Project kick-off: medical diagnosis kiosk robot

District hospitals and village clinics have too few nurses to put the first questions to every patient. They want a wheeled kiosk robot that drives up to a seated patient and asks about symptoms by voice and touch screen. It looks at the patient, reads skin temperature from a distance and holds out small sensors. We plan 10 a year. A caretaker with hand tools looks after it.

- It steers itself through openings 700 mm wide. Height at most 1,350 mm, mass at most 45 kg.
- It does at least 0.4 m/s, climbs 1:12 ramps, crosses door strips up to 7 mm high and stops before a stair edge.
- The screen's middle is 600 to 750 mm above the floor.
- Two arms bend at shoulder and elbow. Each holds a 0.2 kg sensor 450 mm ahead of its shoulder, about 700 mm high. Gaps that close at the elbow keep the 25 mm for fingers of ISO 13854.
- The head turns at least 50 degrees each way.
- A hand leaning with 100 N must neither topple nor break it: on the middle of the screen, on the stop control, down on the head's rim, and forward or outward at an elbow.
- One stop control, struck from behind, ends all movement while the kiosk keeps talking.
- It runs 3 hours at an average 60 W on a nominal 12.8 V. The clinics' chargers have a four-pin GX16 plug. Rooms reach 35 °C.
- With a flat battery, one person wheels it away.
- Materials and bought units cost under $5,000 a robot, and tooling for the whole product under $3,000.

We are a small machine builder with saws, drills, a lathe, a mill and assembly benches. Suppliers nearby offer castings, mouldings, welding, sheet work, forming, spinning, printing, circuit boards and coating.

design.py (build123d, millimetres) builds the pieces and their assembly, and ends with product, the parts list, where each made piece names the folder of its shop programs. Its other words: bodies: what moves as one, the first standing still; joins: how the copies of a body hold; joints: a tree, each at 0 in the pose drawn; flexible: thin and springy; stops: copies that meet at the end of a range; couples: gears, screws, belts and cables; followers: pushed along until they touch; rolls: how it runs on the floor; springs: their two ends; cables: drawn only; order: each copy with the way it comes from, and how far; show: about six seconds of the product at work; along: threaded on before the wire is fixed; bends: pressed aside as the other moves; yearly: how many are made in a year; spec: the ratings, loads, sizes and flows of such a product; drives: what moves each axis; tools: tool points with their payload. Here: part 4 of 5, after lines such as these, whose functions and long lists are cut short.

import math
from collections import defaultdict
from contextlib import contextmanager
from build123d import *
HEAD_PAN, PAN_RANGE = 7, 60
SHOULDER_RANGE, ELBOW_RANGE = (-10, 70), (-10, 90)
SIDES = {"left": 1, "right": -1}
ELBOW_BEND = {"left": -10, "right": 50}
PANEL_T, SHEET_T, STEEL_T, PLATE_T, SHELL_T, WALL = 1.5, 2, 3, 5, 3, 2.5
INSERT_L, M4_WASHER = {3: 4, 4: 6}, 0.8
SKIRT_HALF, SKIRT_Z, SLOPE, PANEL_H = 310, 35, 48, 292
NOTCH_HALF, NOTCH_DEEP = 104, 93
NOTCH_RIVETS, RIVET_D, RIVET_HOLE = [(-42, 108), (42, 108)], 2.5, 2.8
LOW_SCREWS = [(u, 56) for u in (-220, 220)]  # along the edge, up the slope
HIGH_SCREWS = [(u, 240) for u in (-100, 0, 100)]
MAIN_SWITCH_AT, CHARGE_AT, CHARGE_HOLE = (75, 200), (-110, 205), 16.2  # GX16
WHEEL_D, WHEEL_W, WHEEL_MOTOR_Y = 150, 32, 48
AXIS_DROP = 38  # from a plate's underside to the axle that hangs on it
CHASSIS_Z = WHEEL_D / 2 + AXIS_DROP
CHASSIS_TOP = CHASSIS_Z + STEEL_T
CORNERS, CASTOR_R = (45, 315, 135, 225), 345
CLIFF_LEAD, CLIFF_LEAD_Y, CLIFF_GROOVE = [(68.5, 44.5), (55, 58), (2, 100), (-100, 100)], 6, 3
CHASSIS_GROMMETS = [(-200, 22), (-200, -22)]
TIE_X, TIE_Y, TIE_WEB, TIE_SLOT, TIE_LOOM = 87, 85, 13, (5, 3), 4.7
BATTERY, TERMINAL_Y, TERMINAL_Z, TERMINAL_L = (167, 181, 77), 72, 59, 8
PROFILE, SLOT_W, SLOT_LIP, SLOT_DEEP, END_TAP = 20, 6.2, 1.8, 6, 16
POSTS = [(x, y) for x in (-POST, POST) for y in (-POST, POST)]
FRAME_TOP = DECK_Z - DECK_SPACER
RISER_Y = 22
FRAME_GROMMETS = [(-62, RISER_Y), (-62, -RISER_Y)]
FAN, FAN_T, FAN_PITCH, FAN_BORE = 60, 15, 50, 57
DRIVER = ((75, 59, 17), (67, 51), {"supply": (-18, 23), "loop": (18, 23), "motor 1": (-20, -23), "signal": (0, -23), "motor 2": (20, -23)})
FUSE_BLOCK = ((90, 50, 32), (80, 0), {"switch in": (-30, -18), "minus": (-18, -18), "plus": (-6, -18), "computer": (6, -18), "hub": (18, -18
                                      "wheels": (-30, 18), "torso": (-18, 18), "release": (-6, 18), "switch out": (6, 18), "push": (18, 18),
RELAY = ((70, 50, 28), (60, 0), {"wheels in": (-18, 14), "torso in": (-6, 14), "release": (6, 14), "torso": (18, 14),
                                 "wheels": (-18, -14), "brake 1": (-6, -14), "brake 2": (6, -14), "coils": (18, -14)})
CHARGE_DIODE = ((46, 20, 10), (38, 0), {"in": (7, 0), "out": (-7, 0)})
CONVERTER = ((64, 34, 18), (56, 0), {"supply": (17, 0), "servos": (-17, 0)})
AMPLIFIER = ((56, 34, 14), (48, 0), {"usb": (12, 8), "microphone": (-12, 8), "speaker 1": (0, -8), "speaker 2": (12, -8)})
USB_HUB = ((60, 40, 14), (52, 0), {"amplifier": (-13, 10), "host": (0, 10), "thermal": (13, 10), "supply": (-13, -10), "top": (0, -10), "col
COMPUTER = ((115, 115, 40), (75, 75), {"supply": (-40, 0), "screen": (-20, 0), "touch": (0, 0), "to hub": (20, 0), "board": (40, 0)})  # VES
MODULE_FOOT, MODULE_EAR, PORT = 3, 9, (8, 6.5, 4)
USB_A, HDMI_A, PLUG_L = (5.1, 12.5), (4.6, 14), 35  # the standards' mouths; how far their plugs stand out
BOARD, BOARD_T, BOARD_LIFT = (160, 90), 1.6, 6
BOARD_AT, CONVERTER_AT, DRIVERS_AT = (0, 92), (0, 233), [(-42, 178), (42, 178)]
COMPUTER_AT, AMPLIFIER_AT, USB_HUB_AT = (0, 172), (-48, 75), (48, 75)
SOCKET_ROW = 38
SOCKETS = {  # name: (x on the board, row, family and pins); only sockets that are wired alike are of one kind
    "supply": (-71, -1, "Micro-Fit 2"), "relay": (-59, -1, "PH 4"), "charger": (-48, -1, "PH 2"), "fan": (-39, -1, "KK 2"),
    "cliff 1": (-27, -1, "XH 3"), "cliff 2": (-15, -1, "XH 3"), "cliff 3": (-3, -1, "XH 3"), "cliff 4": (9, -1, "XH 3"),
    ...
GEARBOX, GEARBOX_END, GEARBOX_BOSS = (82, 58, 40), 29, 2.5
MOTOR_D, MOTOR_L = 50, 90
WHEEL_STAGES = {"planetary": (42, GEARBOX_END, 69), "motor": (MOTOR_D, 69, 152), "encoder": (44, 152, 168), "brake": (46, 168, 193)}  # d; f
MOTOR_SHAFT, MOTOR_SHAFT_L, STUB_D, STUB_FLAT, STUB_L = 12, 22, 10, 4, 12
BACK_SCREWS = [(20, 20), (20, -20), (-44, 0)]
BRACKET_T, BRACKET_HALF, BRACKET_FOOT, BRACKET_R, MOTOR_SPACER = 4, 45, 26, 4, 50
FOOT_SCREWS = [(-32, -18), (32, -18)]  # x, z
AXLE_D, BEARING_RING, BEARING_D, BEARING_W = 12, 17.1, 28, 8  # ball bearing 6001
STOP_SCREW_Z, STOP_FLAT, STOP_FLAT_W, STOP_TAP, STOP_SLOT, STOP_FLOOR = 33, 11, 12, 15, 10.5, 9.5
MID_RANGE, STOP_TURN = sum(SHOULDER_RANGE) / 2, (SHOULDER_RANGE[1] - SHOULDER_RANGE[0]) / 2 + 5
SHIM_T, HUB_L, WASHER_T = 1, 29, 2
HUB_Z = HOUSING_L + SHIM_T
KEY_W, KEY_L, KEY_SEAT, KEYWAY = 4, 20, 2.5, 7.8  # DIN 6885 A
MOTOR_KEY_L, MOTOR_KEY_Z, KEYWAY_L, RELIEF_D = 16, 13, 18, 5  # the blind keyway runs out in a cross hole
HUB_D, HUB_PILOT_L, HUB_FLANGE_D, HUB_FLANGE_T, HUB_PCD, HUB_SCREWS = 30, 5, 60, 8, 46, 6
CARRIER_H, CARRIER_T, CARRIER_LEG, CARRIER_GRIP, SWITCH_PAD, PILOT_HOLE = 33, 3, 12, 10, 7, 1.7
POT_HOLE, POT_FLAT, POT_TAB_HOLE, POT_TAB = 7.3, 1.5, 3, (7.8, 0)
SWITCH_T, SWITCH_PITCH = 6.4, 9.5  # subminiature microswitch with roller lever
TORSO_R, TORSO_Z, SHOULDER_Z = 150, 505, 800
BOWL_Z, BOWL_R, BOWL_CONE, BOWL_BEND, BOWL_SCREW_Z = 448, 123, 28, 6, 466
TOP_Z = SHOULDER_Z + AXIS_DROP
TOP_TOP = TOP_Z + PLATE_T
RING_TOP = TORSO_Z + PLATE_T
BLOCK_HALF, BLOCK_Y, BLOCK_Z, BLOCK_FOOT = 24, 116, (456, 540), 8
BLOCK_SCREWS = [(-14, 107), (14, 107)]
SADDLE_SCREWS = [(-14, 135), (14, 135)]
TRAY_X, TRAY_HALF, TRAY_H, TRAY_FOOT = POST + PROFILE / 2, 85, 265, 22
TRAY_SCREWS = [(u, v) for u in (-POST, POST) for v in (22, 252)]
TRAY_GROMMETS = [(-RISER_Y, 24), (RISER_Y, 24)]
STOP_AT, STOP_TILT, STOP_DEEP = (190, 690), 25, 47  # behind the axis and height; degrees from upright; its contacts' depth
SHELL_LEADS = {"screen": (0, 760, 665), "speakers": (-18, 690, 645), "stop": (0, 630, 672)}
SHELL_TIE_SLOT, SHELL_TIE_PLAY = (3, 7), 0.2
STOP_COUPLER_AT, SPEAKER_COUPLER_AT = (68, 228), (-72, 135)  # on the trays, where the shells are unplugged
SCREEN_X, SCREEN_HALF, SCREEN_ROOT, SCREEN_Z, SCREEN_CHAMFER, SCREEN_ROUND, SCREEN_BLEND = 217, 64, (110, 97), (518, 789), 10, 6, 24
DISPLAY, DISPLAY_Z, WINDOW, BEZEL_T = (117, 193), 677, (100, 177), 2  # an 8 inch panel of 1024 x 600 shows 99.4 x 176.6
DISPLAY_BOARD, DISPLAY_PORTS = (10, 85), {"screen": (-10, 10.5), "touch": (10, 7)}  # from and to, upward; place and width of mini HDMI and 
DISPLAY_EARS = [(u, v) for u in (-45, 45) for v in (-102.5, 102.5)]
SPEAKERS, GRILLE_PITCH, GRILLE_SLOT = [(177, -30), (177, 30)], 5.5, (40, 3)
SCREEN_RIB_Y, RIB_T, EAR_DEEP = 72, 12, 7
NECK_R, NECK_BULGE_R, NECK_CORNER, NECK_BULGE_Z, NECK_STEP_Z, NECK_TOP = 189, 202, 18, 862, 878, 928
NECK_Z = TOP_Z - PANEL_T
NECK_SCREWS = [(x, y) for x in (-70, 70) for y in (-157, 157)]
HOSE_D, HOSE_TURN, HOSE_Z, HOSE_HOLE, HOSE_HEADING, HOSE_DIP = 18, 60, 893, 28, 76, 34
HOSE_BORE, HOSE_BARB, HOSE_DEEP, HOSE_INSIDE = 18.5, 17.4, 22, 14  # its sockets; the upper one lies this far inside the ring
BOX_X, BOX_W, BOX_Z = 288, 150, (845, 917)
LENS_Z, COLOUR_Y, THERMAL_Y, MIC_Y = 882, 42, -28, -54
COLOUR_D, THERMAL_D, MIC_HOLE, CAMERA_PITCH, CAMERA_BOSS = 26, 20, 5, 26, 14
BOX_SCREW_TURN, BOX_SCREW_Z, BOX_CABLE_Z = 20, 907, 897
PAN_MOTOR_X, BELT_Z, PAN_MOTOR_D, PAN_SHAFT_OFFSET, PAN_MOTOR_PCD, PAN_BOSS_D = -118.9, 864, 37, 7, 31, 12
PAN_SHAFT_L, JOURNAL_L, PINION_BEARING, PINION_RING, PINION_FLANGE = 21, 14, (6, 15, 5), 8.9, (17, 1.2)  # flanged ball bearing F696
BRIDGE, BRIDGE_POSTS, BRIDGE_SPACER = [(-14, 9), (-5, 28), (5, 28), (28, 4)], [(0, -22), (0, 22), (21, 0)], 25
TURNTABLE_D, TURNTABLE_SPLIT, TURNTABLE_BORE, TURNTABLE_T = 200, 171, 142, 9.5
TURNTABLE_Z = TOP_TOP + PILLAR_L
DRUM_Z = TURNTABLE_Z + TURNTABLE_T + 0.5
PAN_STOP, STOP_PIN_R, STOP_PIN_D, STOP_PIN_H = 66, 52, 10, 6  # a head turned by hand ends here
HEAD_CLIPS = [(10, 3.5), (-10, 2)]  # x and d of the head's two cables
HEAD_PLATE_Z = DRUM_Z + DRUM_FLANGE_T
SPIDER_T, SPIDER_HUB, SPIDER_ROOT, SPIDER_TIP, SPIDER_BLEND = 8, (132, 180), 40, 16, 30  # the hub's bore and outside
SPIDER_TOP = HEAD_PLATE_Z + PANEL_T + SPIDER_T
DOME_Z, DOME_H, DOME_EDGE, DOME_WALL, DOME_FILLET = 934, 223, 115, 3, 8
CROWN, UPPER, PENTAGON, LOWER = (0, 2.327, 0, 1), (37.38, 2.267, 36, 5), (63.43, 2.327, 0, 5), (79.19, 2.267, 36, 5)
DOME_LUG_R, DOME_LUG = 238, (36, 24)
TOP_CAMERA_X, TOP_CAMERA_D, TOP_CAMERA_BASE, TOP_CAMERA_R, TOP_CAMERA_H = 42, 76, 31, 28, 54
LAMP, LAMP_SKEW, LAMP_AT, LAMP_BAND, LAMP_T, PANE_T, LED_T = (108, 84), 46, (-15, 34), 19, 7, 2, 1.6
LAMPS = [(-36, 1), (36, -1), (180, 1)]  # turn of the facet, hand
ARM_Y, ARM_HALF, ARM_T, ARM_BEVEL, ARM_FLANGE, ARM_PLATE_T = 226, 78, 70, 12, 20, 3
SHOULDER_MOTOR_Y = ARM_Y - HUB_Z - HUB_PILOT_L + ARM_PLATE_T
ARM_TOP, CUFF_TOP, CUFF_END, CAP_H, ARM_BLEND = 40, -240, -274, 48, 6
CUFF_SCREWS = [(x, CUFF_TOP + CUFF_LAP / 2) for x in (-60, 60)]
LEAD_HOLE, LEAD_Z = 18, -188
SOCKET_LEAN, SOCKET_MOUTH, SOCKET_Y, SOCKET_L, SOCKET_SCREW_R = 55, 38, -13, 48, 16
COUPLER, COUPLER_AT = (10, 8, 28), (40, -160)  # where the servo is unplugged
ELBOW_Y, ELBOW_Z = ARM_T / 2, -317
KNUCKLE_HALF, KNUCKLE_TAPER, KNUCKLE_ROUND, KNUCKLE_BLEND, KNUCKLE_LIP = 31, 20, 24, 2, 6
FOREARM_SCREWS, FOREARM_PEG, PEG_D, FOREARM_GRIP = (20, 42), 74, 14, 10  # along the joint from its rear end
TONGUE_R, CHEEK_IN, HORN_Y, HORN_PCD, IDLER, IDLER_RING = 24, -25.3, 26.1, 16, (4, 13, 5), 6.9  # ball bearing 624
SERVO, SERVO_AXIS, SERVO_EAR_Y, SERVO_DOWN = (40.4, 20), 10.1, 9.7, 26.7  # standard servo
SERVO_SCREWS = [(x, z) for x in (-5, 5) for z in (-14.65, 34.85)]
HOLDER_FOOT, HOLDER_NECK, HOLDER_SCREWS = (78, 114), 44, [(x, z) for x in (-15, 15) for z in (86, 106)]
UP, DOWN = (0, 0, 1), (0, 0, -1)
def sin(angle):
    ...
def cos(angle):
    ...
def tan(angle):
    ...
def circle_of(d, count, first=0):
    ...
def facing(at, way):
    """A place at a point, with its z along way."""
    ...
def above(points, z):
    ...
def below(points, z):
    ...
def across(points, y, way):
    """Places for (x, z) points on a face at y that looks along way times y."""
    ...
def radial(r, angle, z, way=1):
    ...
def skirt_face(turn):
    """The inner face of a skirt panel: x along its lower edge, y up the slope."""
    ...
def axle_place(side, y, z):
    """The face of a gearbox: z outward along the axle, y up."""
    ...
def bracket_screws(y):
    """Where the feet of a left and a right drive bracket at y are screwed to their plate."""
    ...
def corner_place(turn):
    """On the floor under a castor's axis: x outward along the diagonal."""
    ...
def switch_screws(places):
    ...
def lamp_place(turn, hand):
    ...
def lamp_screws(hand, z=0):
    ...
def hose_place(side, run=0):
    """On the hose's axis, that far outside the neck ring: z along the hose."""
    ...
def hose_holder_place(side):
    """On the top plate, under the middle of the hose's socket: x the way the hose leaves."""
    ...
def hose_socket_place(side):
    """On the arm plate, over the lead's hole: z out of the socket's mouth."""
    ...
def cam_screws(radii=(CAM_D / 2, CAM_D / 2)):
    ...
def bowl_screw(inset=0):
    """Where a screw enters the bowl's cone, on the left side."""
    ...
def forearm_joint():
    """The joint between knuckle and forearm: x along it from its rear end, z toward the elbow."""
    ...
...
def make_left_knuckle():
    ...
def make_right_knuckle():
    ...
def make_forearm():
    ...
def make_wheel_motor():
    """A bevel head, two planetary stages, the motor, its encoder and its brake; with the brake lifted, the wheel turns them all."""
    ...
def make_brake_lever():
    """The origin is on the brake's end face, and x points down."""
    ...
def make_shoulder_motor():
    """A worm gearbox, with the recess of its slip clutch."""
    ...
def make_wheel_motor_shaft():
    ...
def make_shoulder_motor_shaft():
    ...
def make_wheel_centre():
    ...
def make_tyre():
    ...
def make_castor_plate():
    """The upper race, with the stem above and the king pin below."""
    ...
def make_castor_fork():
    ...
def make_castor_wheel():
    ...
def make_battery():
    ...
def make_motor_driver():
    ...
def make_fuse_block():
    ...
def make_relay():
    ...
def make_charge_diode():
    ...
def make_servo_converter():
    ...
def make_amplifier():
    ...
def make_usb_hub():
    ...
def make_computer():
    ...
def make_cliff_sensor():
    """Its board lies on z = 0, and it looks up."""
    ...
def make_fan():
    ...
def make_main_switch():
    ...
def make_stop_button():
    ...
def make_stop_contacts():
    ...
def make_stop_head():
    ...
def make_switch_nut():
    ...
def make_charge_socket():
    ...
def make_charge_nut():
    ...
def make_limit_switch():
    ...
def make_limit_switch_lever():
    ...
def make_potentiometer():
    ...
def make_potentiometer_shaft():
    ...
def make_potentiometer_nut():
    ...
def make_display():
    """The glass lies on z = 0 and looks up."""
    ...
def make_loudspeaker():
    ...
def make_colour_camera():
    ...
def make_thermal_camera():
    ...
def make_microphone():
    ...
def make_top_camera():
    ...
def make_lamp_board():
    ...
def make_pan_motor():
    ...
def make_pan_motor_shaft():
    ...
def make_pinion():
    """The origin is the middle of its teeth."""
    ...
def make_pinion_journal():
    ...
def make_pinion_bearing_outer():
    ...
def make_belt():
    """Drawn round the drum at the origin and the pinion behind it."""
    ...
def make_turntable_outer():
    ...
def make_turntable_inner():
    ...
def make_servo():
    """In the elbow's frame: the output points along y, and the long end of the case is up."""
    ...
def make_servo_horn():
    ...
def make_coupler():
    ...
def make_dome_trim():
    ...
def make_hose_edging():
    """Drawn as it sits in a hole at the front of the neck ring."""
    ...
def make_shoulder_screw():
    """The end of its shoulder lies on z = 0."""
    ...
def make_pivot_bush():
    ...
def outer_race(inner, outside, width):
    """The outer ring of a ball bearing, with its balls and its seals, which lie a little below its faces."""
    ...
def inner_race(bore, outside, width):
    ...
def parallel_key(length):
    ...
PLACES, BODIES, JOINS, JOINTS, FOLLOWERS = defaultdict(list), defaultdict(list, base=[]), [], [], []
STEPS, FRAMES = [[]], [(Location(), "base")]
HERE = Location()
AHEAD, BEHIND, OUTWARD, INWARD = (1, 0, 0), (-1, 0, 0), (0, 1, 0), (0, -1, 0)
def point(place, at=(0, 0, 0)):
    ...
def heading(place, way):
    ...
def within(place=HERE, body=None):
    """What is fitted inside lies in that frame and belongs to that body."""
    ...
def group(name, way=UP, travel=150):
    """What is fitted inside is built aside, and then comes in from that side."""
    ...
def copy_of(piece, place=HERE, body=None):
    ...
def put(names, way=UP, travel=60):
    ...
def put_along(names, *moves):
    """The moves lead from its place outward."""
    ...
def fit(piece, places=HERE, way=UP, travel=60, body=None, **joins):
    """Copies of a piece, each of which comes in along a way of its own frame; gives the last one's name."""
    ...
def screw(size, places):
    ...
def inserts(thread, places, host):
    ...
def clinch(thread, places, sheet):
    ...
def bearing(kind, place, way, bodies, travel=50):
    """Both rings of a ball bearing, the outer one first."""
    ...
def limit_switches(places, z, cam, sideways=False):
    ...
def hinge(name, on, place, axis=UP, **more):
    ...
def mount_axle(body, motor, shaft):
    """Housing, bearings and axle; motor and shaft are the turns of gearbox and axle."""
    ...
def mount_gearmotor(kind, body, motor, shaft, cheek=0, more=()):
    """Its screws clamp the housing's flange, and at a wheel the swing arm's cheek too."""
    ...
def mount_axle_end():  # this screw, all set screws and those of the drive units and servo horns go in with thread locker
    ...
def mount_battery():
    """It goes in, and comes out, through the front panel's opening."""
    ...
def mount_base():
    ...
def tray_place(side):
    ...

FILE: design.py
def mount_trays():
    with group("frame ring", travel=420):
        fit("Frame ring", Pos(0, 0, TORSO_Z))
        for turn in (0, 180):
            with within(Rot(0, 0, turn)), group(f"shell block at {turn + 90}", travel=80):
                inserts(4, block_inserts(), fit("Shell block"))
        screw("M4x12", above(both_sides(BLOCK_SCREWS), RING_TOP + BLOCK_FOOT))
        fit("Bowl", Pos(0, 0, BOWL_Z), DOWN, 80)
        screw("M4x8", [Rot(0, 0, turn) * bowl_screw() for turn in (0, 180)])
    for side in (1, -1):
        with within(tray_place(side)):
            for u, v in TRAY_SCREWS:
                fit("Slot nut", Pos(u, v, -SLOT_LIP), OUTWARD, TOP_Z - RING_TOP - v + 15)
            with group("front tray" if side > 0 else "rear tray"):
                plate = fit("Front tray" if side > 0 else "Rear tray")
                modules = FRONT_MODULE_SCREWS if side > 0 else REAR_MODULE_SCREWS
                clinch(3, below(modules, 0), plate)
                fit("Tray grommet", above(TRAY_GROMMETS, SHEET_T), travel=15, snap=plate)
                if side > 0:
                    fit("Computer", Pos(*COMPUTER_AT, SHEET_T))
                    screw("M4x8", below(VESA_SCREWS, 0))
                    fit("Amplifier", Pos(*AMPLIFIER_AT, SHEET_T))
                    fit("USB hub", Pos(*USB_HUB_AT, SHEET_T))
                    fit("Speaker coupler", Pos(*SPEAKER_COUPLER_AT, SHEET_T) * Rot(90, 0, 0), OUTWARD, glue=plate)
                else:
                    fit("Board standoff", above(BOARD_SCREWS, 0), DOWN, 12, press=plate)
                    fit("Motor driver", above(DRIVERS_AT, SHEET_T))
                    fit("Servo converter", Pos(*CONVERTER_AT, SHEET_T))
                    fit("Stop coupler", Pos(*STOP_COUPLER_AT, SHEET_T) * Rot(90, 90, 0), OUTWARD, glue=plate)
                    fit("Motion board", Pos(*BOARD_AT, SHEET_T + BOARD_LIFT))
                    screw("M3x6", above(BOARD_SCREWS, SHEET_T + BOARD_LIFT + BOARD_T))
                screw("M3x8", above(modules, SHEET_T + MODULE_FOOT))
            fit("Washer M4", above(TRAY_SCREWS, SHEET_T), travel=10)
            screw("M4x8", above(TRAY_SCREWS, SHEET_T + M4_WASHER))
    screw("M4x8", above(TRAY_RING_SCREWS, RING_TOP + SHEET_T))


def shoulder_shaft(side):
    return Rot(0, 0, 90 + side * MID_RANGE)


def mount_shoulder(name, side):
    body, motor, shaft, back = f"{name} shoulder", Rot(0, 0, 90), shoulder_shaft(side), Pos(0, 0, -GEARBOX[2])
    axle = axle_place(side, SHOULDER_MOTOR_Y, SHOULDER_Z)
    with group(f"{name} shoulder drive", DOWN):
        with within(axle):
            mount_axle(body, motor, shaft)
            fit("Cap screw M6x12", shaft * radial(STOP_FLAT, 0, STOP_SCREW_Z), travel=25, body=body)
            with group(f"{body} bracket", DOWN, 80):
                clinch(5, across(FOOT_SCREWS, AXIS_DROP - BRACKET_T, -1), fit("Drive bracket"))
            mount_gearmotor("Shoulder", body, motor, shaft)
            with within(shaft * back, body), group(f"{name} limit cam", DOWN, 60):
                cam = fit("Limit cam")
                inserts(3, cam_screws(), cam)
            with within(motor * back):
                with group(f"{name} shoulder sensors", DOWN, 60):
                    fit("Sensor carrier")
                    seat = Pos(0, 0, -CARRIER_H - CARRIER_T)
                    put([copy_of("Potentiometer", seat), copy_of("Potentiometer shaft", seat * Rot(0, 0, side * MID_RANGE), body)], DOWN)
                    fit("Potentiometer nut", Pos(0, 0, -CARRIER_H))
                    limit_switches(SHOULDER_SWITCHES, SWITCH_PAD - CARRIER_H, cam, sideways=True)
                    slots = switch_screws(SHOULDER_SWITCHES)  # the switches are set to the cam on the bench
                    fit("Washer M2", below(slots, -CARRIER_H - CARRIER_T), travel=10)
                    fit("Cap screw M2x20", below(slots, -CARRIER_H - CARRIER_T - 0.3), travel=25)
                    fit("Nut M2", above(slots, SWITCH_PAD - CARRIER_H + SWITCH_T), travel=25)
                fit("Screw M4x16", below(BACK_SCREWS, -CARRIER_GRIP), travel=48)
            for length, place in zip((6, 8), cam_screws((STUB_FLAT + 6, POT_FLAT + 8))):
                fit(f"Set screw M3x{length}", shaft * back * place, travel=10, body=body)
            hinge(body, "base", Pos(0, 0, HUB_Z), (0, 0, -side), range=SHOULDER_RANGE)
        with within(Rot(0, 0, 90 - 90 * side)), group(f"{name} saddle", OUTWARD):
            inserts(4, saddle_inserts(), fit("Saddle"))


def mount_pan_limits():
    screws = switch_screws(PAN_SWITCHES)
    limit_switches(PAN_SWITCHES, TOP_TOP, "Pan drum-1")
    fit("Cap screw M2x16", above(screws, TOP_TOP + SWITCH_T), travel=20)
    fit("Washer M2", below(screws, TOP_Z), travel=10)
    fit("Nut M2", below(screws, TOP_Z - 0.3), travel=10)
    fit("Stop pin", above(STOP_PINS, TOP_TOP))
    screw("M5x12", above(STOP_PINS, TOP_TOP + STOP_PIN_H))


def mount_neck():
    with group("neck", travel=220):
        fit("Top plate", Pos(0, 0, TOP_Z))
        fit("Pillar", above(PILLARS, TOP_TOP))
        screw("M5x16", below(PILLARS, TOP_Z))
        mount_pan_limits()
        with group("neck ring", DOWN, 120):
            ring = fit("Neck ring", Pos(0, 0, NECK_Z))
            fit("Neck grommet", radial(NECK_R, 0, BOX_CABLE_Z), travel=15, snap=ring)
            fit("Hose edging", [Pos(0, 0, NECK_Z) * Rot(0, 0, side * HOSE_TURN) for side in SIDES.values()], AHEAD, 15, snap=ring)
            with group("camera box", AHEAD):
                box = fit("Camera box")
                inserts(4, box_screws(NECK_R), box)
                wall = lambda y, z, deep: Plane((BOX_X - SHELL_T - deep, y, z), OUTWARD, AHEAD).location
                fit("Colour camera", wall(COLOUR_Y, LENS_Z, CAMERA_BOSS), DOWN, 130)
                fit("Thermal camera", wall(THERMAL_Y, LENS_Z, CAMERA_BOSS), DOWN, 130)
                fit("Tapping screw 2.2x6.5", [wall(y, z, CAMERA_BOSS + 1.6) * Rot(180, 0, 0) for y, z in CAMERA_SCREWS], travel=110)
                fit("Microphone", wall(MIC_Y, LENS_Z, 4.5), DOWN, 130, glue=box)
            screw("M4x8", box_screws(NECK_R - PANEL_T))
        screw("M4x8", below(NECK_SCREWS, NECK_Z))
        fit("Hose holder", [hose_holder_place(side) for side in SIDES.values()], travel=100)
        screw("M4x12", above(HOSE_HOLDER_SCREWS, TOP_TOP + BLOCK_FOOT))
        for name, side in SIDES.items():
            mount_shoulder(name, side)
        screw("M5x12", above(bracket_screws(SHOULDER_MOTOR_Y), TOP_TOP))
        screw("M4x10", above(both_sides(SADDLE_SCREWS), TOP_TOP))
    screw("M5x16", above(POSTS, TOP_TOP))


def mount_pan_drive():
    with within(PAN_PLATE_PLACE):
        with group("pan motor", travel=180):
            fit("Pan motor plate")
            put([copy_of("Pan motor"), copy_of("Pan motor shaft", body="pinion")], DOWN)
            screw("M3x8", above(PAN_MOTOR_SCREWS, PLATE_T))
            with within(body="pinion"), group("pinion", travel=60):
                pinion = fit("Pinion", Pos(0, 0, BELT_Z - TOP_TOP))
                fit("Pinion journal", Pos(0, 0, PAN_SHAFT_L), travel=20, glue=pinion)  # an h8 pin, in retaining compound
            fit("Set screw M3x6", radial(8.5, 0, BELT_Z - TOP_TOP - 10), travel=15, body="pinion")
        hinge("pinion", "base", HERE)
    head = Rot(0, 0, HEAD_PAN)
    put([copy_of("Turntable outer ring", Pos(0, 0, TURNTABLE_Z)), copy_of("Turntable inner ring", head * Pos(0, 0, TURNTABLE_Z), "head")])
    screw("M5x20", above(PILLARS, TURNTABLE_Z + TURNTABLE_T))
    fit("Pan drum", head * Pos(0, 0, DRUM_Z), travel=110, body="head")
    STEPS[-1].append({"put": [copy_of("Belt", Pos(0, 0, BELT_Z))], "in_place": "threaded"})
    with within(PAN_PLATE_PLACE * Pos(0, 0, PLATE_T)):
        fit("Bridge spacer", above(BRIDGE_POSTS, 0))
        with within(Pos(0, 0, BRIDGE_SPACER)):
            with group("pinion bridge", travel=80):
                bridge = fit("Pinion bridge")
                JOINS.append([bearing("Pinion", Pos(0, 0, -PINION_FLANGE[1]), DOWN, ("base", "pinion"))[0], bridge, "press"])
            fit("Washer M4", above(BRIDGE_POSTS, PLATE_T), travel=10)
            screw("M4x35", above(BRIDGE_POSTS, PLATE_T + M4_WASHER))
    fit("End washer", above(PAN_PLATE_SCREWS, TOP_TOP + PLATE_T), travel=10)
    screw("M5x12", above(PAN_PLATE_SCREWS, TOP_TOP + PLATE_T + WASHER_T))
    hinge("head", "base", Pos(0, 0, DRUM_Z), range=[-PAN_RANGE - HEAD_PAN, PAN_RANGE - HEAD_PAN])


def tie_lead(piece, lead, inside=False):
    """It grips the lead against the shell, so that a pull on the loop doesn't reach its terminals."""
    turn, _, z = SHELL_LEADS[lead]
    face = Plane((TORSO_R - SHELL_T - SHELL_TIE_PLAY, 0, z), UP, AHEAD) if inside else Plane((TORSO_R, 0, z), UP, BEHIND)
    STEPS[-1].append({"put": [copy_of(piece, Rot(0, 0, turn) * face.location)], "in_place": "tied"})


def mount_shells():
    """Each shell is wired aside, and plugged in while it stands 220 off; its leads then fall into their loops."""
    with group("front shell", AHEAD, 220):
        shell = fit("Front shell")
        fit("Grommet", shell_grommets("screen", "speakers"), travel=15, snap=shell)
        tie_lead("Screen tie", "screen")
        tie_lead("Lead tie", "speakers")
        with group("screen", AHEAD):
            housing = fit("Screen housing")
            glass = Plane((SCREEN_X, 0, DISPLAY_Z), OUTWARD, AHEAD).location
            inserts(4, screen_screws(TORSO_R), housing)
            inserts(3, [glass * place for place in below(DISPLAY_EARS, -EAR_DEEP)], housing)
            fit("Display", glass, DOWN, 120)
            screw("M3x6", [glass * place for place in below(DISPLAY_EARS, -EAR_DEEP - 2)])
            fit("Loudspeaker", above(SPEAKERS, SCREEN_Z[0] + SHELL_T), BEHIND, 110, glue=housing)
            fit("Bezel", glass, glue=housing)
        screw("M4x8", screen_screws(TORSO_R - SHELL_T))
    with within(Rot(0, 0, 180)), group("rear shell", AHEAD, 220):
        shell, seat = fit("Rear shell"), STOP_SEAT * Rot(0, 0, 90)
        fit("Grommet", shell_grommets("stop"), travel=15, snap=shell)
        tie_lead("Lead tie", "stop", inside=True)
        with group("stop console", AHEAD):
            inserts(4, console_screws(TORSO_R), fit("Stop console"))
            put([copy_of("Stop button", seat), copy_of("Stop button head", seat)], heading(seat, UP), 70)
            for piece, z, drop in (("Stop button nut", -SHELL_T - 6, 20), ("Stop button contacts", 0, 10)):
                put_along([copy_of(piece, seat * Pos(0, 0, z))], heading(seat, (0, 0, -drop)), (-90, 0, 0))
        screw("M4x8", console_screws(TORSO_R - SHELL_T))
    for turn in (0, 180):
        with within(Rot(0, 0, turn)):
            fit("Collar", way=AHEAD, travel=220)
            screw("M4x8", shell_screws(TORSO_R) + collar_screws(TORSO_R))


def mount_head():
    with within(Rot(0, 0, HEAD_PAN), "head"):
        fit("Head plate", Pos(0, 0, HEAD_PLATE_Z))
        fit("Head spider", Pos(0, 0, SPIDER_TOP - SPIDER_T))
        screw("M5x25", above(HEAD_SCREWS, SPIDER_TOP))
        with group("dome"):
            dome = fit("Dome", Pos(0, 0, DOME_Z))
            fit("Dome trim", Pos(0, 0, DOME_Z), DOWN, 20, glue=dome)
            for k in range(LOWER[3]):
                with within(Rot(0, 0, LOWER[2] + 72 * k) * Pos(DOME_LUG_R, 0, SPIDER_TOP)), group(f"dome lug {k + 1}", DOWN, 60):
                    inserts(4, below([(0, 0)], 0), fit("Dome lug", glue=dome))
            for k, (turn, hand) in enumerate(LAMPS, 1):
                with within(Pos(0, 0, DOME_Z) * lamp_place(turn, hand)):
                    with group(f"lamp {k}", travel=60):
                        frame, flip = fit("Right lamp frame" if hand > 0 else "Left lamp frame"), Rot(0, 90 - 90 * hand, 0)
                        inserts(3, lamp_screws(hand), frame)
                        fit("Lamp pane", Pos(0, 0, LED_T + PANE_T / 2) * flip, (0, 0, -hand), glue=frame)
                        fit("Lamp board", Pos(0, 0, LED_T / 2) * flip, (0, 0, -hand))
                    screw("M3x6", lamp_screws(hand, -DOME_WALL))
            fit("Top camera", Pos(TOP_CAMERA_X, 0, DOME_Z + DOME_H))
            screw("M3x8", below(TOP_CAMERA_SCREWS, DOME_Z + DOME_H - DOME_WALL))
        for x, y in DOME_SCREWS:  # these come in sideways, under the rim
            put_along([copy_of("Screw M4x16", *below([(x, y)], HEAD_PLATE_Z))], (0, 0, -24), (x, y, 0))


def arm_place(side):
    return Pos(0, side * ARM_Y, SHOULDER_Z) * Rot(0, 0, 90 - 90 * side)


def forearm_place(name):
    return Pos(0, SIDES[name] * (ARM_Y + ELBOW_Y), SHOULDER_Z + ELBOW_Z) * Rot(0, -ELBOW_BEND[name], 0)


def mount_elbow(name, side):
    body, elbow, forearm = f"{name} elbow", arm_place(side) * Pos(0, ELBOW_Y, ELBOW_Z), forearm_place(name)
    horn = forearm * Rot(0, 0, 90 - 90 * side)
    with within(elbow):
        holder = fit("Servo holder")
        inserts(3, across(SERVO_SCREWS, SERVO_EAR_Y, 1), holder)
        inserts(4, across([(0, 0)], CHEEK_IN + 0.3, -1) + across(HOLDER_SCREWS, ARM_PLATE_T - ELBOW_Y, -1), holder)
    put([copy_of("Servo", elbow), copy_of("Servo horn", horn, body)], (side, 0, 0))
    screw("M3x8", [elbow * place for place in across(SERVO_SCREWS, SERVO_EAR_Y + 2.5, 1)])
    with group(f"{name} forearm", DOWN), within(forearm, body):
        inserts(4, forearm_screws(), fit("Forearm"))
        yoke = fit(f"{name.title()} knuckle", way=heading(forearm_joint(), UP))
        fit("Screw M4x16", forearm_screws(FOREARM_GRIP), travel=110)
    seat = elbow * facing((0, CHEEK_IN + 0.3, 0), INWARD)
    JOINS.append([bearing("Idler", seat, UP, (body, f"{name} shoulder"))[0], yoke, "glue"])
    screw("M4x12", seat * Pos(0, 0, IDLER[2]))
    with within(horn, body):
        screw("M3x8", across(HORN_SCREWS, KNUCKLE_HALF, 1))
    hinge(body, f"{name} shoulder", forearm, INWARD, range=[end - ELBOW_BEND[name] for end in ELBOW_RANGE])


def mount_arm(name, side):
    arm, axle, out = arm_place(side), axle_place(side, SHOULDER_MOTOR_Y, SHOULDER_Z), (0, side, 0)
    inner = lambda points: [arm * place for place in across(points, 0, -1)]
    with within(body=f"{name} shoulder"):
        with group(f"{name} arm", out):
            plate = fit("Arm plate", arm)
            fit("Arm hub", axle * shoulder_shaft(side) * Pos(0, 0, HUB_Z))
            screw("M4x10", inner(circle_of(HUB_PCD, HUB_SCREWS)))
            with within(arm):
                fit("Servo coupler", Pos(COUPLER_AT[0], ARM_PLATE_T, COUPLER_AT[1]), OUTWARD, glue=plate)
            with group(f"{name} elbow", out):
                mount_elbow(name, side)
            with within(arm), group(f"{name} cuff", OUTWARD):
                cuff = fit(f"{name.title()} cuff")
                inserts(4, across(CUFF_SCREWS, ARM_PLATE_T, -1), cuff)
                sleeve = copy_of("Cuff sleeve")
                STEPS[-1].append({"put": [sleeve], "in_place": "wound"})
                JOINS.append([sleeve, cuff, "glue"])
            screw("M4x8", inner(CUFF_SCREWS + [(x, ELBOW_Z + z) for x, z in HOLDER_SCREWS]))
            with within(arm * hose_socket_place(side)):
                with group(f"{name} hose socket", INWARD, 60):
                    inserts(3, across(SOCKET_SCREWS, 0, 1), fit("Hose socket"))
                screw("M3x8", across(SOCKET_SCREWS, ARM_PLATE_T, 1))
        with within(axle):
            mount_axle_end()
        with within(arm):
            with group(f"{name} arm cover", OUTWARD):
                cover = fit(f"{name.title()} arm cover")
                inserts(3, cover_screws(ARM_HALF - ARM_PLATE_T), cover)
                fit(f"{name.title()} arm inlay", travel=120, glue=cover)
                fit("Arm cap", Pos(0, 0, ARM_TOP), glue=cover)
            screw("M3x8", cover_screws(ARM_HALF))


def mount_skirt():
    normal = lambda turn: heading(skirt_face(turn), UP)
    with group("front panel", normal(0)):
        panel = fit("Front panel", skirt_face(0))
        fit("Notch wall", Pos(SKIRT_HALF - NOTCH_DEEP, 0, SKIRT_Z), DOWN, 120, weld=panel)
        fit("Rivet", [skirt_face(0) * place for place in above(NOTCH_RIVETS, PANEL_T)], travel=12)
    with within(skirt_face(180)), group("rear panel"):
        fit("Rear panel")
        fit("Main switch", Pos(*MAIN_SWITCH_AT, PANEL_T))
        fit("Main switch nut", Pos(*MAIN_SWITCH_AT, -6), DOWN)
        fit("Charge socket", Pos(*CHARGE_AT), DOWN)
        fit("Charge socket nut", Pos(*CHARGE_AT, PANEL_T))
    fit("Side panel", [skirt_face(90), skirt_face(270)], travel=80)
    fit("Panel screw", panel_screws(LOW_SCREWS + HIGH_SCREWS, PANEL_T), travel=16)


def mount_robot():
    mount_base()
    mount_trays()
    mount_neck()
    mount_pan_drive()
    mount_shells()
    mount_head()
    for name, side in SIDES.items():
        mount_arm(name, side)
    mount_battery()
    mount_skirt()


def copies(piece, shape):
    return [place * shape for place in PLACES[piece]]


mount_robot()


CABLES = []
# Kinds of cable: (diameter, cores, finish)
PLUS, MINUS, RELEASE = (4.2, 1, "red plastic"), (4.2, 1, "black rubber"), (2, 1, "red plastic")  # 4, 4 and 0.5 mm2
HEAVY, LIGHT, MOTOR_LEAD = (5, 2, "red plastic"), (3.5, 2, "red plastic"), (4.5, 2, "black rubber")  # 1.5, 0.5 and 1 mm2
PAIR, TRIPLE, QUAD, STRAND = (2, 2, "grey plastic"), (2.5, 3, "grey plastic"), (3, 4, "grey plastic"), (1.6, 1, "grey plastic")
SERVO_LEAD = (3, 3, "grey plastic")  # 0.5 mm2
USB, HDMI, HOSE = (3.5, 4, "black rubber"), (6, 19, "black rubber"), (HOSE_D, 0, "#5a6b7c plastic")
BOARD_X, BOARD_Z = -TRAY_X - SHEET_T - BOARD_LIFT - BOARD_T, RING_TOP + BOARD_AT[1]
GROMMET_Z, LOOM_Z, LOOM_X = RING_TOP + TRAY_GROMMETS[0][1], 215, -112  # where the looms pass a tray, and where they gather over the battery
COMMON, CLOSED = -8, 8  # a limit switch's terminals; the two switches of an axis lie in one normally closed loop

CROSS_Z = RING_TOP + TRAY_H + 8  # cables cross the column just over the trays
UNITS = {"Motor driver": DRIVER, "Fuse block": FUSE_BLOCK, "Relay": RELAY, "Charge diode": CHARGE_DIODE, "Servo converter": CONVERTER, "Amplifier": AMPLIFIER,
         "USB hub": USB_HUB, "Computer": COMPUTER}
USB_OUT, COMPUTER_OUT, FRONT_LANE = PLUG_L + 11, PLUG_L + 22, 126  # a plug and its lead's bend; the computer's leads come down here, before it


def run(corners, d, body="base"):
    """Points and directions along straight runs between corners, each of which is rounded."""
    points = [Vector(*p) for p in corners]
    legs = [b - a for a, b in zip(points, points[1:])]
    ways = [leg.normalized() for leg in legs]
    wanted = [0] + [5 * d * tan(a.get_angle(b) / 2) for a, b in zip(ways, ways[1:])] + [0]
    shares = [min(1, (leg.length - 0.5) / max(a + b, 1)) for leg, a, b in zip(legs, wanted, wanted[1:])]
    cuts = [0] + [cut * min(a, b) for cut, a, b in zip(wanted[1:], shares, shares[1:])] + [0]
    stops = [(p, way) for k, way in enumerate(ways) for p in (points[k] + way * cuts[k], points[k + 1] - way * cuts[k + 1])]
    return [[body, [round(v, 2) for v in p], [round(v, 3) for v in way]] for p, way in stops]


def lay(kind, through):
    CABLES.append({"d": kind[0], "cores": kind[1], "finish": kind[2], "through": through})


def cable(kind, corners):
    lay(kind, run(corners, kind[0]))


def on(copy, *points):
    piece, _, number = copy.rpartition("-")
    return [point(PLACES[piece][int(number) - 1], at) for at in points]


def from_port(copy, name, out=20):
    """Square out of a socket of a bought unit."""
    sizes = UNITS[copy.rpartition("-")[0]]
    return on(copy, *[point(port_face(sizes), (*sizes[2][name], z)) for z in (-PORT[2], out)])


def from_computer(name):
    """Up out of its socket, and over to the lane before the computer."""
    start, top = from_port("Computer-1", name, COMPUTER_OUT)
    return [start, top, (FRONT_LANE, *top[1:])]


def to_port(copy, name, out=20):
    return from_port(copy, name, out)[::-1]


def from_socket(name, out=30):
    """Square out of a socket of the motion board."""
    u, row, _ = SOCKETS[name]
    return [(BOARD_X - gap, -u, BOARD_Z + row * SOCKET_ROW) for gap in (0, out)]


def to_socket(name, out=30):
    return from_socket(name, out)[::-1]


def from_switch(number, terminal, out):
    return on(f"Limit switch-{number}", (terminal, -9.3, SWITCH_T / 2), (terminal, -9.3 - out, SWITCH_T / 2))


def riser(side, a, b, end):
    """From above the battery up the column and out through a tray as far as end; a and b place the cable in its loom."""
    x, y, z = FRAME_GROMMETS[0][0] + b, side * RISER_Y + a, GROMMET_Z - math.copysign(1, end) * b
    return [(LOOM_X, y, LOOM_Z - b), (x, y, LOOM_Z - b), (x, y, 300), (x + 24, y, 420), (x + 24, y, z), (end, y, z)]


def lay_supply():
    fuses, relay, diode = "Fuse block-1", "Relay-1", "Charge diode-1"
    for kind, name, side in ((PLUS, "plus", 1), (MINUS, "minus", -1)):  # from the battery's front, round the legs
        x, y, z = on("Battery-1", (BATTERY[0] / 2 + TERMINAL_L, side * TERMINAL_Y, TERMINAL_Z))[0]
        cable(kind, [(x, y, z), (130, y, z), (130, side * 128, z), (-130, side * 128, z)] + to_port(fuses, name, z - CHASSIS_TOP - FUSE_BLOCK[0][2]))
    for k, name in enumerate(("switch in", "switch out", "push")):  # the rear panel's leads lie in loops, so that it lifts off 150
        loop = [(-128 - 5 * k, -150, 150), (-100 - 5 * k, -172 - 5 * k, 150), (-96, -136, 150 + 5 * k), (-122, -120, 156 + 5 * k), (-118, 20, 164 + 5 * k)]
        cable(PLUS, on("Main switch-1", (6 * k - 6, 0, -30), (6 * k - 6, 0, -48)) + loop + to_port(fuses, name, 18 + 4 * k))
    loop = [(-132, 150, 150), (-90, 170, 140), (-130, 195, 135), (-188, 130, 142)]
    cable(LIGHT, on("Charge socket-1", (-2.7, 2.7, -12), (-2.7, 2.7, -36)) + loop + to_port(diode, "in", 16))
    cable(LIGHT, from_port(diode, "out", 38) + to_port(fuses, "charger", 16))
    cable(HEAVY, from_port(fuses, "wheels", 17) + to_port(relay, "wheels in", 21))
    cable(HEAVY, from_port(fuses, "torso", 24) + to_port(relay, "torso in", 28))
    cable(RELEASE, from_port(fuses, "release", 10) + to_port(relay, "release", 14))
    cable(HEAVY, from_port(relay, "wheels", 17) + to_port("Motor driver-1", "supply", 24))
    cable(HEAVY, from_port(relay, "torso", 48) + riser(1, -1.5, -2.6, -126) + [(-126, 50, 600), (-122, 56, 680)] + to_port("Motor driver-2", "supply", 36))
    cable(HEAVY, from_port("Motor driver-2", "loop") + to_port("Motor driver-3", "supply"))
    cable(HEAVY, from_port("Motor driver-3", "loop") + to_port("Servo converter-1", "supply", 19))
    cable(MOTOR_LEAD, from_port("Servo converter-1", "servos", 34) + to_socket("servo supply", 40))
    cable(LIGHT, from_port(fuses, "logic", 40) + [(-146, 80, 196), (-140, 30, 204)] + riser(1, 3.5, -3.5, -108) + to_socket("supply", 33))
    cable(LIGHT, from_port(fuses, "computer", 48) + [(-130, 34, 208)] + riser(1, -2.7, 3.5, 118) + [(128, -20, 600)] + from_computer("supply")[::-1])
    cable(LIGHT, from_port(fuses, "hub", 56) + [(-124, 66, 214), (-126, 28, 212)] + riser(1, 2.7, 3.5, 102) + to_port("USB hub-1", "supply", 21))
    cable(PAIR, [(-20, FAN / 2, FRAME_TOP + 8), (-20, 48, FRAME_TOP + 8), (-20, 48, 300), (-30, 16.5, 420), (-30, 16.5, GROMMET_Z), (-94, 16.5, GROMMET_Z)]
          + to_socket("fan", 20))


def lay_base_cables():
    lanes = iter(enumerate(circle_of(10.4, 8, 22.5) + [(0, 0)]))

    def rise(name):
        k, (a, b) = next(lanes)
        return riser(-1, a, b, BOARD_X - 24 - 3 * k) + to_socket(name, 24 + 3 * k)

    def through(k, dx, dy, z):
        """Up through a grommet of the chassis."""
        x, y = CHASSIS_GROMMETS[k - 1]
        return [(x + dx, y + math.copysign(1, y) * dy, level) for level in (92, z)]

    def tied(side, lane):
        """Back along the chassis' underside."""
        y = side * (TIE_Y + lane)
        return [(-110, y, under), (-160, y, 92)]

    under = CHASSIS_Z - TIE_LOOM / 2
    for k, (name, side) in enumerate(SIDES.items(), 1):
        motor = through(k, 3.5, 0, 148) + [(-180, -8, 152)] * (k == 1) + to_port("Motor driver-1", f"motor {k}", 17)
        encoder = through(k, -3.5, 0, 140) + [(-186, side * 16, 158)] + rise(f"{name} encoder")
        brake = through(k, 3, 4.8, 152) + to_port("Relay-1", f"brake {k}", 14)
        for kind, stage, x, lane, rest in ((MOTOR_LEAD, "motor", 144, -4, motor), (QUAD, "encoder", 160, 0, encoder), (PAIR, "brake", 173, 2.7, brake)):
            slant = lambda rise: (x, side * (WHEEL_MOTOR_Y - GEARBOX[2] / 2 + rise * tan(30)), WHEEL_D / 2 + rise)  # they leave by the pivots, and move 3 at most
            way = run([slant(WHEEL_STAGES[stage][0] / 2 * cos(30)), slant(under - WHEEL_D / 2), (x, side * (TIE_Y + lane), under)] + tied(side, lane) + rest, kind[0])
            lay(kind, [[f"{name} swing arm", *stop[1:]] for stop in way[:2]] + way[2:])
    for k, turn in enumerate(CORNERS, 1):
        side, front = math.copysign(1, sin(turn)), cos(turn) > 0
        groove = [point(corner_place(turn), (x, CLIFF_LEAD_Y, z)) for x, z in CLIFF_LEAD]
        along = [(150, side * 130, 100), (140, side * (TIE_Y + 5), under)] + tied(side, 5) if front else [(-160, side * 120, 92)]
        cable(TRIPLE, groove + along + through(1 + (side < 0), -1, 4.5 if front else -4.5, 140) + [(-184, side * 20, 158)] + rise(f"cliff {k}"))
    cable(TRIPLE, from_port("Motor driver-1", "signal", 11) + [(-152, -58, 146), (-150, -48, 190)] + rise("wheel driver"))
    cable(TRIPLE, from_port("Relay-1", "coils", 44) + rise("relay"))
    loop = [(-136, 150, 156), (-96, 170, 146), (-130, 190, 142), (-160, 126, 170), (-156, 50, 186), (-156, 0, 190)]
    cable(PAIR, on("Charge socket-1", (2.7, -2.7, -12), (2.7, -2.7, -30)) + loop + rise("charger"))


def lay_joint_cables():
    cable(TRIPLE, from_socket("shoulder driver", 26) + to_port("Motor driver-2", "signal", 17))
    cable(TRIPLE, from_socket("pan driver", 26) + to_port("Motor driver-3", "signal", 17))
    can_end = SHOULDER_Z + GEARBOX_END - GEARBOX[0] - MOTOR_L
    for k, (name, side) in enumerate(SIDES.items(), 1):
        y = side * (SHOULDER_MOTOR_Y - GEARBOX[2] / 2)
        around = [(-112, 70, 626)] if side > 0 else [(-108, -78, 618), (-130, -20, 630)]
        cable(MOTOR_LEAD, [(-14, y, can_end), (-14, y, 618), (-60, side * 104, 618)] + around + to_port("Motor driver-2", f"motor {k}", 24 if side > 0 else 46))
        x, y, z = lugs = on(f"Potentiometer-{k}", (0, -17.5, -2.25))[0]
        over = [(-30, side * 12, CROSS_Z), (42, side * 8, CROSS_Z), (52, y, z)] if x > 0 else [(-50, y, z)]
        cable(QUAD, from_socket(f"{name} shoulder", 22) + [(BOARD_X - 22, side * 46, 700), (-92, side * 36, 790)] + over + [lugs])
        first, second = from_switch(2 * k + 1, COMMON, 7), from_switch(2 * k + 2, COMMON, 7)
        cable(STRAND, first + [(p[0], side * 22, p[2]) for p in (first[1], second[1])] + second[::-1])
        for number, step in ((2 * k + 1, 5), (2 * k + 2, -5)):
            start, bend = from_switch(number, CLOSED, 8)
            cable(STRAND, [start, bend, (bend[0], side * 17, bend[2]), (0.8 * x, side * 17, z + step), (0.8 * x, y - side * 0.75, z + step)])
    x, y = PAN_MOTOR_X + PAN_SHAFT_OFFSET, -17.25
    cable(MOTOR_LEAD, [(x, y, 790), (x, -70, 790), (x - 4, -72, 700)] + to_port("Motor driver-3", "motor 1", 36))
    cable(QUAD, [(x, y, 779), (x, -40, 779), (x - 6, -40, 690)] + to_socket("pan encoder", 42))
    cable(STRAND, from_switch(1, COMMON, 7) + from_switch(2, COMMON, 7)[::-1])
    for number, side in ((1, 1), (2, -1)):
        start, bend = from_switch(number, CLOSED, 8)
        down = [start, bend, (*bend[:2], 815), (-10, side * 8, CROSS_Z + 4), (-88, side * 2 - 26, CROSS_Z + 4), (-94, side * 2 - 30, 730), (-94, side - 9, 690)]
        cable(STRAND, down + [(x, y + side, z) for x, y, z in to_socket("pan limits", 19)])


def lay_computer_cables():
    hub, amplifier = "USB hub-1", "Amplifier-1"
    usb_plug = [(BOARD_X - 33, 50, BOARD_Z), (BOARD_X - 2, 50, BOARD_Z), (BOARD_X - 2, 21, BOARD_Z)]
    over = [(40, 8, CROSS_Z - 3), (-50, 24, CROSS_Z - 3), (-90, 38, CROSS_Z - 3), (-100, 82, 720), (-104, 86, 650), (-108, 84, 606)]
    cable(USB, from_computer("board")[:2] + over + usb_plug)
    cable(USB, from_computer("to hub") + [(FRONT_LANE, 31, 640)] + to_port(hub, "host", USB_OUT))
    cable(USB, from_port(hub, "amplifier", USB_OUT) + to_port(amplifier, "usb", USB_OUT))
    back = BOX_X - SHELL_T - CAMERA_BOSS - 1.6
    for name, y, lane, out in (("colour", COLOUR_Y, 4, USB_OUT + 4), ("thermal", THERMAL_Y, -4, USB_OUT)):
        down = [(210, lane, BOX_CABLE_Z), (118, lane, BOX_CABLE_Z), (118, lane, 815), (81 + out, 46, 760), (81 + out, 46, 680)]
        cable(USB, [(back, y, LENS_Z), (back - 22, y, LENS_Z)] + down + to_port(hub, name, out))
    pins, z = (BOX_X - SHELL_T - 8.5, MIC_Y + 1, LENS_Z), BOX_CABLE_Z - 4
    cable(PAIR, [pins, (245, *pins[1:]), (210, 0, z), (136, 0, z), (136, 0, 800), (126, -60, 700)] + to_port(amplifier, "microphone", 39))


def from_coupler(copy, end, out=16):
    return on(copy, *[(0, COUPLER[1] / 2, end * (COUPLER[2] / 2 + gap)) for gap in (0, out)])


def lay_shell_cables():
    """Every lead to a shell has a plug on the column, a hanging loop that lets the shell come 260 off, and a tie on the shell."""
    _, way, tie = SHELL_LEADS["screen"]
    for kind, name, lane, loop in ((HDMI, "screen", -3, [(116, -20, 700), (112, -48, 622), (126, -3, 622)]), (USB, "touch", 3, [(112, 10, 740), (112, 24, 616), (132, 3, 616)])):
        x, y, wall = SCREEN_X - 15, DISPLAY_PORTS[name][0], TORSO_R + kind[0] / 2
        inside = [(loop[-1][0], lane, way), (178, lane, way), (wall, lane, tie + 20), (wall, lane, tie - 40)]
        cable(kind, from_computer(name) + loop + inside + [(x, y, tie - 40), (x, y, DISPLAY_Z + DISPLAY_BOARD[0])])
    turn, way, tie = SHELL_LEADS["speakers"]
    for k, (x, y) in enumerate(SPEAKERS, 1):
        lane, wall = math.copysign(PAIR[0] / 2, y), TORSO_R + PAIR[0] / 2
        beside = lambda points: [(u, v + lane, z) for u, v, z in points]
        port = from_port("Amplifier-1", f"speaker {k}", 9 + 4 * k)
        cable(PAIR, port + beside([(port[1][0], -74, 600)] + from_coupler("Speaker coupler-1", 1, 12)[::-1]))
        shell = [point(Rot(0, 0, turn), (r, lane, z)) for r, z in ((138, 550), (138, way), (164, way), (wall, tie + 12), (wall, tie - 30))]
        loop = beside(from_coupler("Speaker coupler-1", -1) + [(92, -90, 675), (98, -90, 550)])
        cable(PAIR, loop + shell + [(x, y, 575), (x, y, SCREEN_Z[0] + SHELL_T + 16)])
    _, way, tie = SHELL_LEADS["stop"]
    wall = SHELL_T + SHELL_TIE_PLAY + PAIR[0] / 2 - TORSO_R
    contacts = on("Stop button contacts-1", (0, 0, -STOP_DEEP), (0, 0, (way - STOP_AT[1]) / cos(STOP_TILT)))
    loop = [(-134, 0, way), (wall, 0, tie - 12), (wall, 0, tie + 30), (-136, -32, tie + 30), (-128, -56, 570), (-92, -104, 570), (-92, -104, 738)]
    cable(PAIR, contacts + loop + from_coupler("Stop coupler-1", 1, 22)[::-1])
    cable(PAIR, from_coupler("Stop coupler-1", -1, 12) + [(-76, -40, 752), (-112, -28, 752), (-111, 0, 700)] + to_socket("stop", 36))


def lay_head_cables():
    """Both rise through the drum, where they twist as the head turns, to their clips; a loop under the dome lets it be lifted and unplugged."""
    head = Rot(0, 0, HEAD_PAN)
    turning = lambda *points: [point(head, at) for at in points]
    loop = lambda x: [(x, 0, DRUM_Z - 6), (x, 0, 965), (4 * x, 15 * x, 965), (-4 * x, 15 * x, 1000), (x, 0, 1030)]
    lamp = lambda k, u, deep=42: [point(head * Pos(0, 0, DOME_Z) * lamp_place(*LAMPS[k]), (u, 0, z)) for z in (-deep, 0)]
    lay(USB, run(from_port("USB hub-1", "top", 54) + [(135, 22, 700), (130, 16, 795), (6, 0, 795), (6, 0, 850)], USB[0])
        + run(turning(*loop(HEAD_CLIPS[0][0]), (TOP_CAMERA_X, 0, 1090), (TOP_CAMERA_X, 0, DOME_Z + DOME_H)), USB[0], "head"))
    lay(PAIR, run(from_socket("lamps", 18) + [(BOARD_X - 18, 33, 700), (-90, 26, 792), (-40, 0, 795), (-3, 0, 795), (-3, 0, 850)], PAIR[0])
        + run(turning(*loop(HEAD_CLIPS[1][0])) + lamp(2, 1.6), PAIR[0], "head"))
    for a, b in ((2, 0), (0, 1)):
        lay(PAIR, run(lamp(a, -1.6, 30)[::-1] + lamp(b, 1.6), PAIR[0], "head"))


def lay_arm_cables(name, side):
    """The grey hose hangs from the neck ring into the arm's socket; an extension lead runs in it to the servo's own plug, under the arm's cover."""
    body, socket, leaves = f"{name} shoulder", arm_place(side) * hose_socket_place(side), heading(hose_place(side), UP)
    along, end = lambda run: point(hose_place(side, run)), -HOSE_INSIDE - HOSE_DEEP
    hose = [["base", along(end), leaves], ["base", along(0), leaves], ["base", [70, side * 210, 832], [-0.55, 0, -0.83]],
            [body, [-27, side * 214, 743], [-0.9, 0, -0.44]],  # a bow under the axle housing, which swings with the arm
            *[[body, point(socket, (0, SOCKET_Y, SOCKET_MOUTH + out)), heading(socket, DOWN)] for out in (6, -HOSE_DEEP)]]
    lay(HOSE, hose)
    up = [(BOARD_X - 22, side * 76, 760), (-100, side * 78, 810), (-100, side * 78, 880), (-40, side * 130, 915), (50, side * 116, 922), along(end - 20), along(end)]
    y, z = ELBOW_Y + SERVO_EAR_Y - SERVO_DOWN + 4, ELBOW_Z - SERVO_AXIS  # the lead leaves the servo's short end
    coupler = lambda up: (COUPLER_AT[0], ARM_PLATE_T + COUPLER[1] / 2, COUPLER_AT[1] + up * COUPLER[2] / 2)
    extension = [point(hose_socket_place(side), (0, SOCKET_Y, 10)), (0, SOCKET_Y, LEAD_Z), (0, y, LEAD_Z), (8, y, coupler(2.5)[2]), coupler(2.5), coupler(1)]
    own = [coupler(-1), coupler(-2), (19, y, ELBOW_Z + 104), (19, y, z - 10), (0, y, z - 10), (0, y, z)]
    in_arm = lambda points: run([point(arm_place(side), at) for at in points], SERVO_LEAD[0], body)
    lay(SERVO_LEAD, run(from_socket(f"{name} servo", 22) + up, SERVO_LEAD[0]) + hose[1:-1] + in_arm(extension))
    lay(SERVO_LEAD, in_arm(own))


def lay_cables():
    lay_supply()
    lay_base_cables()
    lay_joint_cables()
    lay_computer_cables()
    lay_shell_cables()
    lay_head_cables()
    for name, side in SIDES.items():
        lay_arm_cables(name, side)


lay_cables()

if __name__ == "__main__":
    assembly = Compound(children=[
        *copies("Chassis", make_chassis()),  # Chassis
        *copies("Skirt frame", make_skirt_frame()),  # Skirt frame
        *copies("Side panel", make_side_panel()),  # Side panel
        *copies("Front panel", make_front_panel()),  # Front panel
        *copies("Rear panel", make_rear_panel()),  # Rear panel
        *copies("Notch wall", make_notch_wall()),  # Notch wall
        *copies("Deck", make_deck()),  # Deck
        *copies("Waist", make_waist()),  # Waist
        *copies("Battery tray", make_battery_tray()),  # Battery tray
        *copies("Battery strap", make_battery_strap()),  # Battery strap
        *copies("Battery stop", make_battery_stop()),  # Battery stop
        *copies("Battery pad", make_battery_pad()),  # Battery pad
        *copies("Leg", make_leg()),  # Leg
        *copies("Post", make_post()),  # Post
        *copies("Castor shoe", make_castor_shoe()),  # Castor shoe
        *copies("Corner block", make_corner_block()),  # Corner block
        *copies("Corner strut", make_corner_strut()),  # Corner strut
        *copies("Swing arm", make_swing_arm()),  # Swing arm
        *copies("Pivot hanger", make_pivot_hanger()),  # Pivot hanger
        *copies("Pivot bar", make_pivot_bar()),  # Pivot bar
        *copies("Spring guide", make_spring_guide()),  # Spring guide
        *copies("Wheel spring", make_wheel_spring()),  # Wheel spring
        *copies("Motor spacer", make_motor_spacer()),  # Motor spacer
        *copies("Drive bracket", make_drive_bracket()),  # Drive bracket
        *copies("Axle housing", make_axle_housing()),  # Axle housing
        *copies("Axle", make_axle()),  # Axle
        *copies("Bearing sleeve", make_bearing_sleeve()),  # Bearing sleeve
        *copies("Arm hub", make_arm_hub()),  # Arm hub
        *copies("Limit cam", make_limit_cam()),  # Limit cam
        *copies("Sensor carrier", make_sensor_carrier()),  # Sensor carrier
        *copies("Bowl", make_bowl()),  # Bowl
        *copies("Frame ring", make_frame_ring()),  # Frame ring
        *copies("Shell block", make_shell_block()),  # Shell block
        *copies("Saddle", make_saddle()),  # Saddle
        *copies("Front tray", make_front_tray()),  # Front tray
        *copies("Rear tray", make_rear_tray()),  # Rear tray
        *copies("Motion board", make_motion_board()),  # Motion board
        *copies("Front shell", make_front_shell()),  # Front shell
        *copies("Rear shell", make_rear_shell()),  # Rear shell
        *copies("Collar", make_collar()),  # Collar
        *copies("Stop console", make_stop_console()),  # Stop console
        *copies("Screen housing", make_screen_housing()),  # Screen housing
        *copies("Bezel", make_bezel()),  # Bezel
        *copies("Top plate", make_top_plate()),  # Top plate
        *copies("Neck ring", make_neck_ring()),  # Neck ring
        *copies("Camera box", make_camera_box()),  # Camera box
        *copies("Hose holder", make_hose_holder()),  # Hose holder
        *copies("Pan motor plate", make_pan_motor_plate()),  # Pan motor plate
        *copies("Pinion bridge", make_pinion_bridge()),  # Pinion bridge
        *copies("Pillar", make_pillar()),  # Pillar
        *copies("Pan drum", make_pan_drum()),  # Pan drum
        *copies("Dome", make_dome()),  # Dome
        *copies("Dome lug", make_dome_lug()),  # Dome lug
        *copies("Head plate", make_head_plate()),  # Head plate
        *copies("Head spider", make_head_spider()),  # Head spider
        *copies("Right lamp frame", make_right_lamp_frame()),  # Right lamp frame
        *copies("Left lamp frame", make_left_lamp_frame()),  # Left lamp frame
        *copies("Lamp pane", make_lamp_pane()),  # Lamp pane
        *copies("Arm plate", make_arm_plate()),  # Arm plate
        *copies("Left arm cover", make_left_arm_cover()),  # Left arm cover
        *copies("Right arm cover", make_right_arm_cover()),  # Right arm cover
        *copies("Left arm inlay", make_left_arm_inlay()),  # Left arm inlay
        *copies("Right arm inlay", make_right_arm_inlay()),  # Right arm inlay
        *copies("Arm cap", make_arm_cap()),  # Arm cap
        *copies("Left cuff", make_left_cuff()),  # Left cuff
        *copies("Right cuff", make_right_cuff()),  # Right cuff
        *copies("Cuff sleeve", make_cuff_sleeve()),  # Cuff sleeve
        *copies("Hose socket", make_hose_socket()),  # Hose socket
        *copies("Servo holder", make_servo_holder()),  # Servo holder
        *copies("Left knuckle", make_left_knuckle()),  # Left knuckle
        *copies("Right knuckle", make_right_knuckle()),  # Right knuckle
        *copies("Forearm", make_forearm()),  # Forearm
        *copies("Wheel motor", make_wheel_motor()),  # Wheel motor
        *copies("Wheel motor shaft", make_wheel_motor_shaft()),  # Wheel motor shaft
        *copies("Brake lever", make_brake_lever()),  # Brake lever
        *copies("Shoulder motor", make_shoulder_motor()),  # Shoulder motor
        *copies("Shoulder motor shaft", make_shoulder_motor_shaft()),  # Shoulder motor shaft
        *copies("Wheel centre", make_wheel_centre()),  # Wheel centre
        *copies("Tyre", make_tyre()),  # Tyre
        *copies("Castor plate", make_castor_plate()),  # Castor plate
        *copies("Castor fork", make_castor_fork()),  # Castor fork
        *copies("Castor wheel", make_castor_wheel()),  # Castor wheel
        *copies("Battery", make_battery()),  # Battery
        *copies("Motor driver", make_motor_driver()),  # Motor driver
        *copies("Relay", make_relay()),  # Relay
        *copies("Fuse block", make_fuse_block()),  # Fuse block
        *copies("Charge diode", make_charge_diode()),  # Charge diode
        *copies("Servo converter", make_servo_converter()),  # Servo converter
        *copies("Amplifier", make_amplifier()),  # Amplifier
        *copies("USB hub", make_usb_hub()),  # USB hub
        *copies("Computer", make_computer()),  # Computer
        *copies("Cliff sensor", make_cliff_sensor()),  # Cliff sensor
        *copies("Fan", make_fan()),  # Fan
        *copies("Main switch", make_main_switch()),  # Main switch
        *copies("Main switch nut", make_switch_nut()),  # Main switch nut
        *copies("Stop button", make_stop_button()),  # Stop button
        *copies("Stop button head", make_stop_head()),  # Stop button head
        *copies("Stop button contacts", make_stop_contacts()),  # Stop button contacts
        *copies("Stop button nut", make_switch_nut()),  # Stop button nut
        *copies("Charge socket", make_charge_socket()),  # Charge socket
        *copies("Charge socket nut", make_charge_nut()),  # Charge socket nut
        *copies("Limit switch", make_limit_switch()),  # Limit switch
        *copies("Limit switch lever", make_limit_switch_lever()),  # Limit switch lever
        *copies("Potentiometer", make_potentiometer()),  # Potentiometer
        *copies("Potentiometer shaft", make_potentiometer_shaft()),  # Potentiometer shaft
        *copies("Potentiometer nut", make_potentiometer_nut()),  # Potentiometer nut
        *copies("Display", make_display()),  # Display
        *copies("Loudspeaker", make_loudspeaker()),  # Loudspeaker
        *copies("Colour camera", make_colour_camera()),  # Colour camera
        *copies("Thermal camera", make_thermal_camera()),  # Thermal camera
        *copies("Microphone", make_microphone()),  # Microphone
        *copies("Top camera", make_top_camera()),  # Top camera
        *copies("Lamp board", make_lamp_board()),  # Lamp board
        *copies("Pan motor", make_pan_motor()),  # Pan motor
        *copies("Pan motor shaft", make_pan_motor_shaft()),  # Pan motor shaft
        *copies("Pinion", make_pinion()),  # Pinion
        *copies("Pinion journal", make_pinion_journal()),  # Pinion journal
        *copies("Pinion bearing outer ring", make_pinion_bearing_outer()),  # Pinion bearing outer ring
        *copies("Pinion bearing inner ring", inner_race(PINION_BEARING[0], PINION_RING, PINION_BEARING[2])),  # Pinion bearing inner ring
        *copies("Belt", make_belt()),  # Belt
        *copies("Turntable outer ring", make_turntable_outer()),  # Turntable outer ring
        *copies("Turntable inner ring", make_turntable_inner()),  # Turntable inner ring
        *copies("Servo", make_servo()),  # Servo
        *copies("Servo horn", make_servo_horn()),  # Servo horn
        *copies("Servo coupler", make_coupler()),  # Servo coupler
        *copies("Stop coupler", make_coupler()),  # Stop coupler
        *copies("Speaker coupler", make_coupler()),  # Speaker coupler
        *copies("Dome trim", make_dome_trim()),  # Dome trim
        *copies("Hose edging", make_hose_edging()),  # Hose edging
        *copies("Axle bearing outer ring", outer_race(BEARING_RING, BEARING_D, BEARING_W)),  # Axle bearing outer ring
        *copies("Axle bearing inner ring", inner_race(AXLE_D, BEARING_RING, BEARING_W)),  # Axle bearing inner ring
        *copies("Idler bearing outer ring", outer_race(IDLER_RING, *IDLER[1:])),  # Idler bearing outer ring
        *copies("Idler bearing inner ring", inner_race(IDLER[0], IDLER_RING, IDLER[2])),  # Idler bearing inner ring
        *copies("Key", parallel_key(KEY_L)),  # Key
        *copies("Motor key", parallel_key(MOTOR_KEY_L)),  # Motor key
        *copies("Pivot bush", make_pivot_bush()),  # Pivot bush
        *copies("Shoulder screw", make_shoulder_screw()),  # Shoulder screw
